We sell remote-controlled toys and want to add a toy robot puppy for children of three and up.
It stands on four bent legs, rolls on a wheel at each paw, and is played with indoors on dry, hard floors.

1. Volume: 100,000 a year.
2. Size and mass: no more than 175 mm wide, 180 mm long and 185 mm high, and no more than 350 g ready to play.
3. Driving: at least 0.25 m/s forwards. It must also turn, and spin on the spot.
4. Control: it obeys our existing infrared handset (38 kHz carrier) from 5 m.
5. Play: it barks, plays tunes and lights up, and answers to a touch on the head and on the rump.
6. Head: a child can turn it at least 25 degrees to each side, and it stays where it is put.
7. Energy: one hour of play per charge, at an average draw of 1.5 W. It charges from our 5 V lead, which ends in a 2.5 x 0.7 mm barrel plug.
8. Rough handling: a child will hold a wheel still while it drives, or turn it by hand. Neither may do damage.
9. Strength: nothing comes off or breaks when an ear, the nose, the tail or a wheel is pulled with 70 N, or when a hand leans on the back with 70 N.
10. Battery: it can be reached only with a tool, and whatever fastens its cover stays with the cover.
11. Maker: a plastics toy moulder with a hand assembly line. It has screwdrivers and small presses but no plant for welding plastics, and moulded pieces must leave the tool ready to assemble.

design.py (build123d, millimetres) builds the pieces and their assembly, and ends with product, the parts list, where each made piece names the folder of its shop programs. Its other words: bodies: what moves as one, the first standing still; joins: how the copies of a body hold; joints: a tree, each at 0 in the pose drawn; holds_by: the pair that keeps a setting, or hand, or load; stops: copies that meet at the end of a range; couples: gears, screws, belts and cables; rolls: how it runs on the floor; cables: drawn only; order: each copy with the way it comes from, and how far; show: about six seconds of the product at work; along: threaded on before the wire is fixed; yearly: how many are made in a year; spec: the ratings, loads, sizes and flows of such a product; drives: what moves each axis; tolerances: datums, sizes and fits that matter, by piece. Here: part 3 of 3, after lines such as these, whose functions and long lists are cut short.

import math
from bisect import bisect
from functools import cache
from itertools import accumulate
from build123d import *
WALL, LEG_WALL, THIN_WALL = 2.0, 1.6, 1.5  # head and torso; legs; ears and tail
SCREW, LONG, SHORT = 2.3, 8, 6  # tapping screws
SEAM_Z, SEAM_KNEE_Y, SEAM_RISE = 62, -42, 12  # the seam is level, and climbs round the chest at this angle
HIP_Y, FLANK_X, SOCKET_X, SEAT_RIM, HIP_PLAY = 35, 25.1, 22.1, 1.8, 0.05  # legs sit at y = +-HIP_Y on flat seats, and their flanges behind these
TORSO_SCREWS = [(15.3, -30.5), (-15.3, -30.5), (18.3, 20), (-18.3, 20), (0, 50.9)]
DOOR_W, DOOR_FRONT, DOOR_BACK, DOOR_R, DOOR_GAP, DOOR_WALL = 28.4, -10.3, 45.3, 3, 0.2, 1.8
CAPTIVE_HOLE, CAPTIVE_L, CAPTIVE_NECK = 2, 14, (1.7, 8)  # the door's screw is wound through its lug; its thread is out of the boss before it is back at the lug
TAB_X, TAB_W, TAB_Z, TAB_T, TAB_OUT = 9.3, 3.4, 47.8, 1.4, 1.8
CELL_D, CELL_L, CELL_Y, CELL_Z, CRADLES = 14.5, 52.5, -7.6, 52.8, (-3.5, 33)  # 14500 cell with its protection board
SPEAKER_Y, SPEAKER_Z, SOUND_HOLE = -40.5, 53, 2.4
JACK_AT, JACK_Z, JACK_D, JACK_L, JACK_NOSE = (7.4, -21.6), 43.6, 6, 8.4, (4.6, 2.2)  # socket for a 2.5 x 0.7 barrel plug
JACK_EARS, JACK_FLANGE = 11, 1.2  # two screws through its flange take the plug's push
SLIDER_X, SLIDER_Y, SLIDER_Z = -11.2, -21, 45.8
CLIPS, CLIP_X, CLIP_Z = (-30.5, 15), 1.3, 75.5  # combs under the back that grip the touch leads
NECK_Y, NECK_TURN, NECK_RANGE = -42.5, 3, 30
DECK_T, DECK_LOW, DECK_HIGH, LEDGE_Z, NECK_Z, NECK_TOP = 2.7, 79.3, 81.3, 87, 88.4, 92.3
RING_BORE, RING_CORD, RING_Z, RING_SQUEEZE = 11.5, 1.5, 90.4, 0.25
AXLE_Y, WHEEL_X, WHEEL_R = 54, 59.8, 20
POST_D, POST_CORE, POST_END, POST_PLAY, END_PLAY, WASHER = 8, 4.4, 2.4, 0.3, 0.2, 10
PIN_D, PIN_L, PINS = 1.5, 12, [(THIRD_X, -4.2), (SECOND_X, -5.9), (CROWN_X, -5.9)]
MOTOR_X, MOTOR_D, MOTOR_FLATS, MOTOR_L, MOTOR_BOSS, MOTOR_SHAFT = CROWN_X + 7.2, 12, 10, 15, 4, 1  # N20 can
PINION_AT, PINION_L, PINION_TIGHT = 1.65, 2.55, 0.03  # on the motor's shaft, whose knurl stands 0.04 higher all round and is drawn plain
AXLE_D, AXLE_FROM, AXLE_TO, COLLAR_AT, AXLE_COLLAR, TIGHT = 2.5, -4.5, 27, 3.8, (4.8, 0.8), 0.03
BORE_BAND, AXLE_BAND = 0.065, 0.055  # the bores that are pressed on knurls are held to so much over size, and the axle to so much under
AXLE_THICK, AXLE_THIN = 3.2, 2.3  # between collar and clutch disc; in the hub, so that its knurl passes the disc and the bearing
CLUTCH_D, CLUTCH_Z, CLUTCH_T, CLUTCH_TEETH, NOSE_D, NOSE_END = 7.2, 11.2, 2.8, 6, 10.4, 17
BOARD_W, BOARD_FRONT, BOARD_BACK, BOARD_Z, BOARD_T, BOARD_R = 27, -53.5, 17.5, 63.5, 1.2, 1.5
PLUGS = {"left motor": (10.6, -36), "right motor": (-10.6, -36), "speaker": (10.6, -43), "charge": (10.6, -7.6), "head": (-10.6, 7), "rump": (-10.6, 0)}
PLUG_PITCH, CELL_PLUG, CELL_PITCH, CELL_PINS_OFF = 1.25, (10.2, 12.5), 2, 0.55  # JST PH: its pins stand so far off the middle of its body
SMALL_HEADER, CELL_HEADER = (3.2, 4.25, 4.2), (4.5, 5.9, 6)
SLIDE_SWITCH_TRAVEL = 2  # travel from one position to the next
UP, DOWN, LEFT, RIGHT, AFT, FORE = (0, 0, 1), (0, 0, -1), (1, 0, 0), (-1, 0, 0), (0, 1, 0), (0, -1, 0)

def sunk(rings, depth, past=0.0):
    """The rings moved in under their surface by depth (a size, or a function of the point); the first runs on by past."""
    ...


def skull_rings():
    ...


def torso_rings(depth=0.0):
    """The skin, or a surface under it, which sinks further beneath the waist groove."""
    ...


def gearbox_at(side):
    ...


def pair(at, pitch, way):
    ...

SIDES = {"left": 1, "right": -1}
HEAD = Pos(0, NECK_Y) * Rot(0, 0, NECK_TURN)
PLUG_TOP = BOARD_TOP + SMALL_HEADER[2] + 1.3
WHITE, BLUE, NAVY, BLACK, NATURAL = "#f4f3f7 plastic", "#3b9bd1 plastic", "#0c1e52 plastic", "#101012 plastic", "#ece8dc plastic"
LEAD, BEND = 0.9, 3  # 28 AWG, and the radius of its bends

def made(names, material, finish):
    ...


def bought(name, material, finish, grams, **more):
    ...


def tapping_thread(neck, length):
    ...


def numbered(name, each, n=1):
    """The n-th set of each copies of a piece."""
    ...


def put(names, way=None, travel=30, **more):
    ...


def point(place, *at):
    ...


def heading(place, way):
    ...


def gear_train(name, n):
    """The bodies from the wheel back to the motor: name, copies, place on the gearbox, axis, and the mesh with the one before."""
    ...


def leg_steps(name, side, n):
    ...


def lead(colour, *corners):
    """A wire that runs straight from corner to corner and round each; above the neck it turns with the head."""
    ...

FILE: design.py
def into_plug(name, k, low, ahead=0.0):
    """From that height up past the board's edge, so far ahead of a plug, and over into its pin k (-1 or 1)."""
    x, y = PLUGS[name]
    edge, y = x + math.copysign(2 * BEND + 0.3, x), y + k * PLUG_PITCH / 2
    return [(edge, y - ahead, low), (edge, y - ahead, PLUG_TOP + BEND + 0.3), (x, y, PLUG_TOP + BEND + 0.3), (x, y, PLUG_TOP)]


def wiring():
    leads = []
    for k, colour in ((-1, "red"), (1, "black")):
        for name, side in SIDES.items():
            leads.append(lead(colour, point(gearbox_at(side), MOTOR_X + MOTOR_L + 1.1, 3.6 * k * side, -0.75), (side * 26.5, -HIP_Y + k * PLUG_PITCH / 2, SEAM_Z), *into_plug(f"{name} motor", k, SEAM_Z)))
        leads.append(lead(colour, (9.5, SPEAKER_Y + 1.3 * k, SPEAKER_Z + 4.1), *into_plug("speaker", k, SPEAKER_Z + 4.4, 4.2)))
        leads.append(lead(colour, *[(JACK_AT[0], JACK_AT[1] + 1.5 * k, z) for z in (JACK_Z + JACK_L + JACK_FLANGE + 1.8, 58.5)], *into_plug("charge", k, 58.5, 14)))
        x, y, z = CELL_PLUG[0], CELL_PLUG[1] + k * CELL_PITCH / 2, CELL_Z - 0.9 + 0.6 * k  # long enough to plug in with the cell out of its bay
        leads.append(lead(colour, (CELL_D / 2, CRADLES[1] + 6, z), (x + 0.4, CRADLES[1] + 6, z), (x, y, z), (x, y, BOARD_Z - CELL_HEADER[2] - 1.3)))
    # Each touch lead has its own plug. The combs keep them high and off the motors' pairs; past the last one, a loop lets the back lie beside the torso for plugging in.
    (x, head), (_, rump), over = pair(PLUGS["head"], PLUG_PITCH, AFT)[0], pair(PLUGS["rump"], PLUG_PITCH, AFT)[0], PLUG_TOP + BEND + 0.3
    crown, back = sunk(skull_rings(), WALL + 0.2)[2][0], min((ring[0] for ring in torso_rings(WALL + 0.2)), key=lambda p: abs(p.Y - 23))
    leads.append(lead("yellow", point(HEAD, *crown), point(HEAD, 0, 14, 128), (-CLIP_X, NECK_Y, NECK_TOP + 14), (-CLIP_X, NECK_Y, CLIP_Z), (-CLIP_X, 34, CLIP_Z), (x, 34, over), (x, head, over), (x, head, PLUG_TOP)))
    leads.append(lead("yellow", (CLIP_X, back.Y, back.Z - 0.05), (CLIP_X, back.Y, CLIP_Z), (CLIP_X, 8, CLIP_Z), (CLIP_X, -16, over - 1), (x, -16, over), (x, rump, over), (x, rump, PLUG_TOP)))
    return leads


SETS = [(name, side, n + 1) for n, (name, side) in enumerate(SIDES.items())]
MOTOR = "flat brushed DC motor N20, 12 x 10 x 15, knurled 1 mm shaft, 3.7 V, 9000 rpm at 0.4 mN m, stall 1.5 mN m and 0.5 A, with 100 nF suppression capacitor"
SWITCH = "slide switch SPDT, 8.6 x 4.4, 2 mm travel, lever 10"
SPEAKER = "small loudspeaker 28 x 5, 8 ohm, 0.5 W"

product = {
    "name": "Wheeled toy robot puppy",
    "yearly": 100000,
    "pieces": {
        **made(["Lower torso", "Upper torso", "Battery door", "Left tail half", "Right tail half"], "ABS", BLUE),
        **made(["Face shell", "Rear head shell", "Drive hub", "Idler hub", "Front dome", "Rear dome"], "ABS", WHITE),
        **made([f"{end} {name} {half} leg" for end in ("Front", "Rear") for name in SIDES for half in ("outer", "inner")], "ABS", WHITE),
        **made([f"{name.title()} {half} ear" for name in SIDES for half in ("outer", "inner")], "ABS", NAVY),
        **made(["Nose", "Power slider"], "ABS", BLACK),
        **made(["Neck post"], "acetal (POM)", BLACK),
        **made(["Collar window"], "PC", "#1f2947 plastic"),  # clear PC with a deep blue tint: it passes a third of the blue LEDs' 465 nm and most of 940 nm, and looks dark over the unlit room
        **{name: {"folder": "tyre", "material": "TPE", "finish": "black rubber"} for name in ("Tyre", "Rear tyre")},
        **made(["Gear case", "Gear cover", "Motor pinion", "Crown wheel", "Compound gear", "Output gear", "Clutch disc"], "acetal (POM)", NATURAL),
        **made(["Axle"], "bolt steel 23MnB4", "nickel"),
        **made(["Clutch spring"], "spring steel", "steel"),
        **made(["Main board"], "FR4", "green"),
        **{f"{use} screw": {"bought": f"TAPPING {SCREW}x{LONG}"} for use in ("Torso", "Neck", "Head", "Front leg", "Rear leg", "Hip", "Gearbox", "Board")},
        **{f"{use} screw": {"bought": f"TAPPING {SCREW}x{SHORT}"} for use in ("Foot", "Gear cover", "Socket")},
        "Wheel screw": bought(f"washer-head tapping screw {SCREW} x {LONG}, cross recess, head {WASHER}", "steel", "zinc steel", 0.6, threads=tapping_thread(0, LONG)),
        "Door screw": bought(f"captive pan-head tapping screw {SCREW} x {CAPTIVE_L} with a plain neck, cross recess", "steel", "zinc steel", 0.45, threads=tapping_thread(CAPTIVE_NECK[1], CAPTIVE_L)),
        "Gear pin": {"bought": f"ISO2338 {PIN_D}x{PIN_L}"},
        "Friction ring": {"bought": f"ORING {RING_BORE}x{RING_CORD}"},
        "Motor": bought(MOTOR, "steel", "zinc steel", 5.2),
        "Motor shaft": bought(MOTOR, "steel", "steel", 0.04),
        "Cell": bought("lithium-ion cell 14500, 3.7 V, 0.5 Ah, with protection board (2 A) and thermistor on that board, two leads", "steel", "#2f6fc0 plastic", 19),
        "Cell pad": bought("self-adhesive foam pad 12 x 12 x 4", "foam", "black", 0.05),
        "Speaker basket": bought(SPEAKER, "zinc steel", "zinc steel", 5.2),
        "Speaker cone": bought(SPEAKER, "paper or polyester film", "black", 0.16, flexible=True),
        "Speaker gasket": bought(SPEAKER, "grey board", "grey", 0.08),
        "Speaker terminals": bought(SPEAKER, "epoxy board with solder pads", "green", 0.03),
        "Slide switch body": bought(SWITCH, "zinc steel", "zinc steel", 0.37),
        "Slide switch lever": bought(SWITCH, "pom", "black plastic", 0.04),
        "Infrared receiver": bought("infrared receiver module TSOP38238, 38 kHz, 2.5 to 5.5 V", "epoxy", "black plastic", 0.4),
        "Collar LED": bought("LED 3 mm, blue, high brightness, diffused, 20 mA, long leads", "epoxy", "clear", 0.15),
        "Charge socket": bought("DC barrel socket 2.5 x 0.7 with a two-hole flange and solder tags, 5 V 1 A", "PBT", "black plastic", 0.7),
        "Lead header": bought("wire-to-board connector, keyed header with 2 tinned brass pins, 1.25 mm pitch, 1 A", "PA6", NATURAL, 0.06),
        "Lead plug": bought("wire-to-board connector, keyed plug with 2 crimp terminals, 1.25 mm pitch, 1 A", "PA6", NATURAL, 0.05),
        "Cell header": bought("wire-to-board connector JST PH, keyed header with 2 tinned brass pins, 2 mm pitch, 2 A", "PA6", NATURAL, 0.15),
        "Cell plug": bought("wire-to-board connector JST PH, keyed plug with 2 crimp terminals, 2 mm pitch, 2 A", "PA6", NATURAL, 0.12),

        **{f"{place} touch foil": bought(f"self-adhesive copper foil touch pad {size}", "copper", "copper", 0.15, flexible=True) for place, size in (("Head", "27 x 16"), ("Rump", "20 x 15"))},
    },
    "bodies": {
        "frame": ["Lower torso-1"],
        "head": ["Face shell-1", "Rear head shell-1", "Nose-1", "Head touch foil-1", *numbered("Head screw", 4), *[f"{name.title()} {half} ear-1" for name in SIDES for half in ("outer", "inner")]],
        "slider": ["Power slider-1", "Slide switch lever-1"],  # the slider has 0.3 of play on the lever
        # The output gear and its spring turn with the axle only until the clutch slips
        **{f"front {name} wheel": [f"{piece}-{n}" for piece in ("Axle", "Output gear", "Clutch disc", "Clutch spring", "Drive hub", "Front dome", "Tyre")] for name, side, n in SETS},
        **{f"rear {name} wheel": [f"Idler hub-{n}", f"Rear dome-{n}", f"Rear tyre-{n}"] for name, side, n in SETS},
        **{gear[0]: gear[1] for name, side, n in SETS for gear in gear_train(name, n)},
    },
    "joins": [
        ["Nose-1", "Face shell-1", "glue"], ["Head touch foil-1", "Rear head shell-1", "glue"], ["Rump touch foil-1", "Upper torso-1", "glue"],
        ["Left tail half-1", "Right tail half-1", "glue"], ["Left tail half-1", "Upper torso-1", "glue"], ["Right tail half-1", "Upper torso-1", "glue"],
        ["Speaker gasket-1", "Lower torso-1", "glue"], ["Cell pad-1", "Lower torso-1", "glue"], ["Cell plug-1", "Cell header-1", "press"],
        *[[part, "Main board-1", "solder"] for part in ["Slide switch body-1", "Infrared receiver-1", "Cell header-1", *numbered("Collar LED", 2), *numbered("Lead header", len(PLUGS))]],
        *[[plug, header, "press"] for plug, header in zip(numbered("Lead plug", len(PLUGS)), numbered("Lead header", len(PLUGS)))],
        *[join for name, side, n in SETS for join in (
            [f"{name.title()} outer ear-1", f"{name.title()} inner ear-1", "glue"], [f"Motor pinion-{n}", f"Motor shaft-{n}", "press"], [f"Clutch disc-{n}", f"Axle-{n}", "press"], [f"Drive hub-{n}", f"Axle-{n}", "press"],
            [f"Tyre-{n}", f"Drive hub-{n}", "press"], [f"Rear tyre-{n}", f"Idler hub-{n}", "press"], [f"Front dome-{n}", f"Drive hub-{n}", "glue"], [f"Rear dome-{n}", f"Idler hub-{n}", "glue"])],
    ],
    "tolerances": {
        **{name: {"features": [{"at": [d / 2, 0, z], "d": d, "size": [0, BORE_BAND]}]}
           for name, d, z in (("Drive hub", AXLE_THIN - TIGHT, -3), ("Clutch disc", AXLE_D - TIGHT, CLUTCH_Z + 1), ("Motor pinion", MOTOR_SHAFT - PINION_TIGHT, 1))},
        "Axle": {"features": [{"at": [d / 2, 0, z], "size": [-AXLE_BAND, 0]} for d, z in ((AXLE_D, CLUTCH_Z + 1), (AXLE_THIN, AXLE_TO - 2))]},
    },
    "joints": [
        *[{"name": f"{end} {name} wheel", "type": "hinge", "on": "frame", "moves": f"{end} {name} wheel", "at": [side * WHEEL_X, y, WHEEL_R], "axis": list(LEFT)}
          for end, y in (("front", -AXLE_Y), ("rear", AXLE_Y)) for name, side, n in SETS],
        *[{"name": body, "type": "hinge", "on": "frame", "moves": body, "at": point(gearbox_at(side), x, 0, 0), "axis": heading(gearbox_at(side), Vector(axis) * side)}
          for name, side, n in SETS for body, _, x, axis, _, _ in gear_train(name, n)],
        {"name": "neck", "type": "hinge", "on": "frame", "moves": "head", "at": [0, NECK_Y, RING_Z], "axis": list(UP), "range": [-NECK_RANGE - NECK_TURN, NECK_RANGE - NECK_TURN],
         "holds_by": ["Friction ring-1", "Rear head shell-1"]},
        {"name": "power", "type": "slide", "on": "frame", "moves": "slider", "at": [SLIDER_X, SLIDER_Y, SLIDER_Z], "axis": list(AFT), "range": [0, SLIDE_SWITCH_TRAVEL], "holds_by": ["Slide switch lever-1", "Slide switch body-1"]},
    ],
    "stops": [*[{"joint": "neck", "at": way * NECK_RANGE - NECK_TURN, "between": ["Rear head shell-1", "Neck post-1"]} for way in (-1, 1)],
              *[{"joint": "power", "at": at, "between": ["Power slider-1", "Lower torso-1"]} for at in (0, SLIDE_SWITCH_TRAVEL)]],
    "couples": [{"follows": gear[0], "drive": before, "ratio": gear[5], "between": [gear[1][0], gear[4]]}
                for name, side, n in SETS for before, gear in zip([f"front {name} wheel"] + [g[0] for g in gear_train(name, n)], gear_train(name, n))],
    # 0.4 mN m through 61.6:1 of greased gears at 60% gives 14 mN m at 146 rpm, 0.3 m/s. The peak is the clutch's: it slips at 0.24 A, half of the motor's stall, with 0.4 W of heat in the winding.
    "drives": [{"joint": f"front {name} wheel", "by": [f"Motor-{n}", f"Motor shaft-{n}"], "rated": 0.014, "peak": 0.024, "speed": 876, "brake": False} for name, side, n in SETS],
    "rolls": {"along": list(FORE), "wheels": [[f"{end} {name} wheel", f"{piece}-{n}"] for end, piece in (("front", "Tyre"), ("rear", "Rear tyre")) for name, side, n in SETS]},
    # Rails. VBAT: the cell, 3.7 V, 2 A at most, by the red and black pair to its header BT1 and the 1.1 A resettable fuse.
    #   VCC: VBAT through Q1, which the slide switch turns on; 0.4 A in play, 0.7 A with both clutches slipping, 0.95 A as both motors start. The switch is the only stop.
    #   VBUS: 5 V, 0.25 A from the charge socket by its pair to J5, a fuse, a series diode and a suppressor to the charger U4, which bears 30 V and shuts off over 6.6 V; the controller sees it and blocks driving.
    # Motors: bridges A and B of U2 (each 0.5 A lasting, limited to 0.36 A by its shunt), by J2 and J3 and a pair through each shoulder. No brakes, encoders or fans.
    #   The controller U1 reads the shunts, and stops both motors after two seconds over 0.38 A together.
    # Speaker: voice chip U3, which holds 170 s of sounds, by J4. Touch foils: two inputs of U1, by J6 and J7 and one yellow lead each.
    # Infrared receiver and the two LEDs stand on the board on their own leads. The LEDs hang on VBAT: U1 flashes them, and the charger lights them until the cell is full.
    "cables": wiring(),
    "order": [
        *[step for name, side, n in SETS for step in leg_steps(name, side, n)],
        {"group": "tail", "steps": [put("Left tail half-1"), put("Right tail half-1", RIGHT, 15)]},
        {"group": "face", "steps": [put("Face shell-1"), put("Nose-1", heading(HEAD, FORE), 10)]},
        {"group": "neck", "steps": [put("Neck post-1"), put("Friction ring-1", UP, 10)]},
        {"group": "head", "steps": [put("Rear head shell-1"), put("Head touch foil-1", heading(HEAD, (0, -1, -1))), *[put(part, heading(HEAD, FORE)) for part in ("@left ear", "@right ear", "@neck")],
                                    put("@face", heading(HEAD, FORE), 40), put(numbered("Head screw", 4), heading(HEAD, AFT), 45)]},
        {"group": "back", "steps": [put("Upper torso-1"), put("Rump touch foil-1", DOWN), put("@tail", UP, 20), put("Collar window-1", UP, 15), put("@head", UP, 20), put(numbered("Neck screw", 2), DOWN)]},
        {"group": "board", "steps": [put("Main board-1"), put(numbered("Lead header", len(PLUGS)), UP, 10), put(["Infrared receiver-1", *numbered("Collar LED", 2)], UP, 20), put("Cell header-1", DOWN, 10),
                                     put(["Slide switch body-1", "Slide switch lever-1"], DOWN, 10)]},
        put("Lower torso-1"), put([f"Speaker {part}-1" for part in ("basket", "cone", "gasket", "terminals")], UP), put(["Charge socket-1", "Power slider-1"], UP), put(numbered("Socket screw", 2), UP, 15),
        put("@board", UP), put(numbered("Board screw", 2), UP, 15),
        *[put(f"@{end} {name} leg", path=[[0, 0, 11.5], [side * 20, 0, 0]]) for end in ("front", "rear") for name, side, n in SETS], put(numbered("Hip screw", 4), UP, 25),
        # Each plug comes crimped on its own lead, and passes the spigot's or the neck's bore as that group is built
        put(numbered("Lead plug", len(PLUGS)), UP, 10), put("@back", UP, 40), put(numbered("Torso screw", len(TORSO_SCREWS)), DOWN, 35),
        put("Cell pad-1", path=[[0, 3, 0], [0, 0, -30]]), put("Cell plug-1", DOWN), put("Cell-1", DOWN),
        put("Battery door-1", turn={"at": [0, DOOR_BACK, TAB_Z - 4], "axis": list(LEFT), "angle": 12}, path=[[0, -3, -0.6], [0, 0, -20]]),
        put("Door screw-1", DOWN, 15),  # it is wound into the door's lug beforehand and comes with the door
    ],
    "show": [{"move": {"power": SLIDE_SWITCH_TRAVEL}, "seconds": 0.4}, {"light": True, "seconds": 0.3}, {"move": {"roll": 300}, "seconds": 1.5}, {"move": {"neck": 25}, "seconds": 0.7}, {"move": {"neck": -30}, "seconds": 1},
             {"move": {"roll": 0, "neck": 0}, "seconds": 1.6}],
    "spec": {"grams": 310, "size": [155, 160, 165], "volts": 3.7, "watts": 1.5, "run_hours": 1, "use": "toy",
             # A toy's pull test on what a child can grip, and a hand leaning on its back
             "loads": [{"on": copy, "newtons": 70, "way": list(way), **more} for copy, way, more in (
                 ("Left outer ear-1", LEFT, {"at": [42, NECK_Y, 115]}), ("Nose-1", FORE, {}), ("Left tail half-1", AFT, {"at": [5, 47, 110]}),
                 ("Front dome-1", LEFT, {}), ("Rear dome-1", LEFT, {}), ("Upper torso-1", DOWN, {"at": [0, 0, 81]}))]},
}
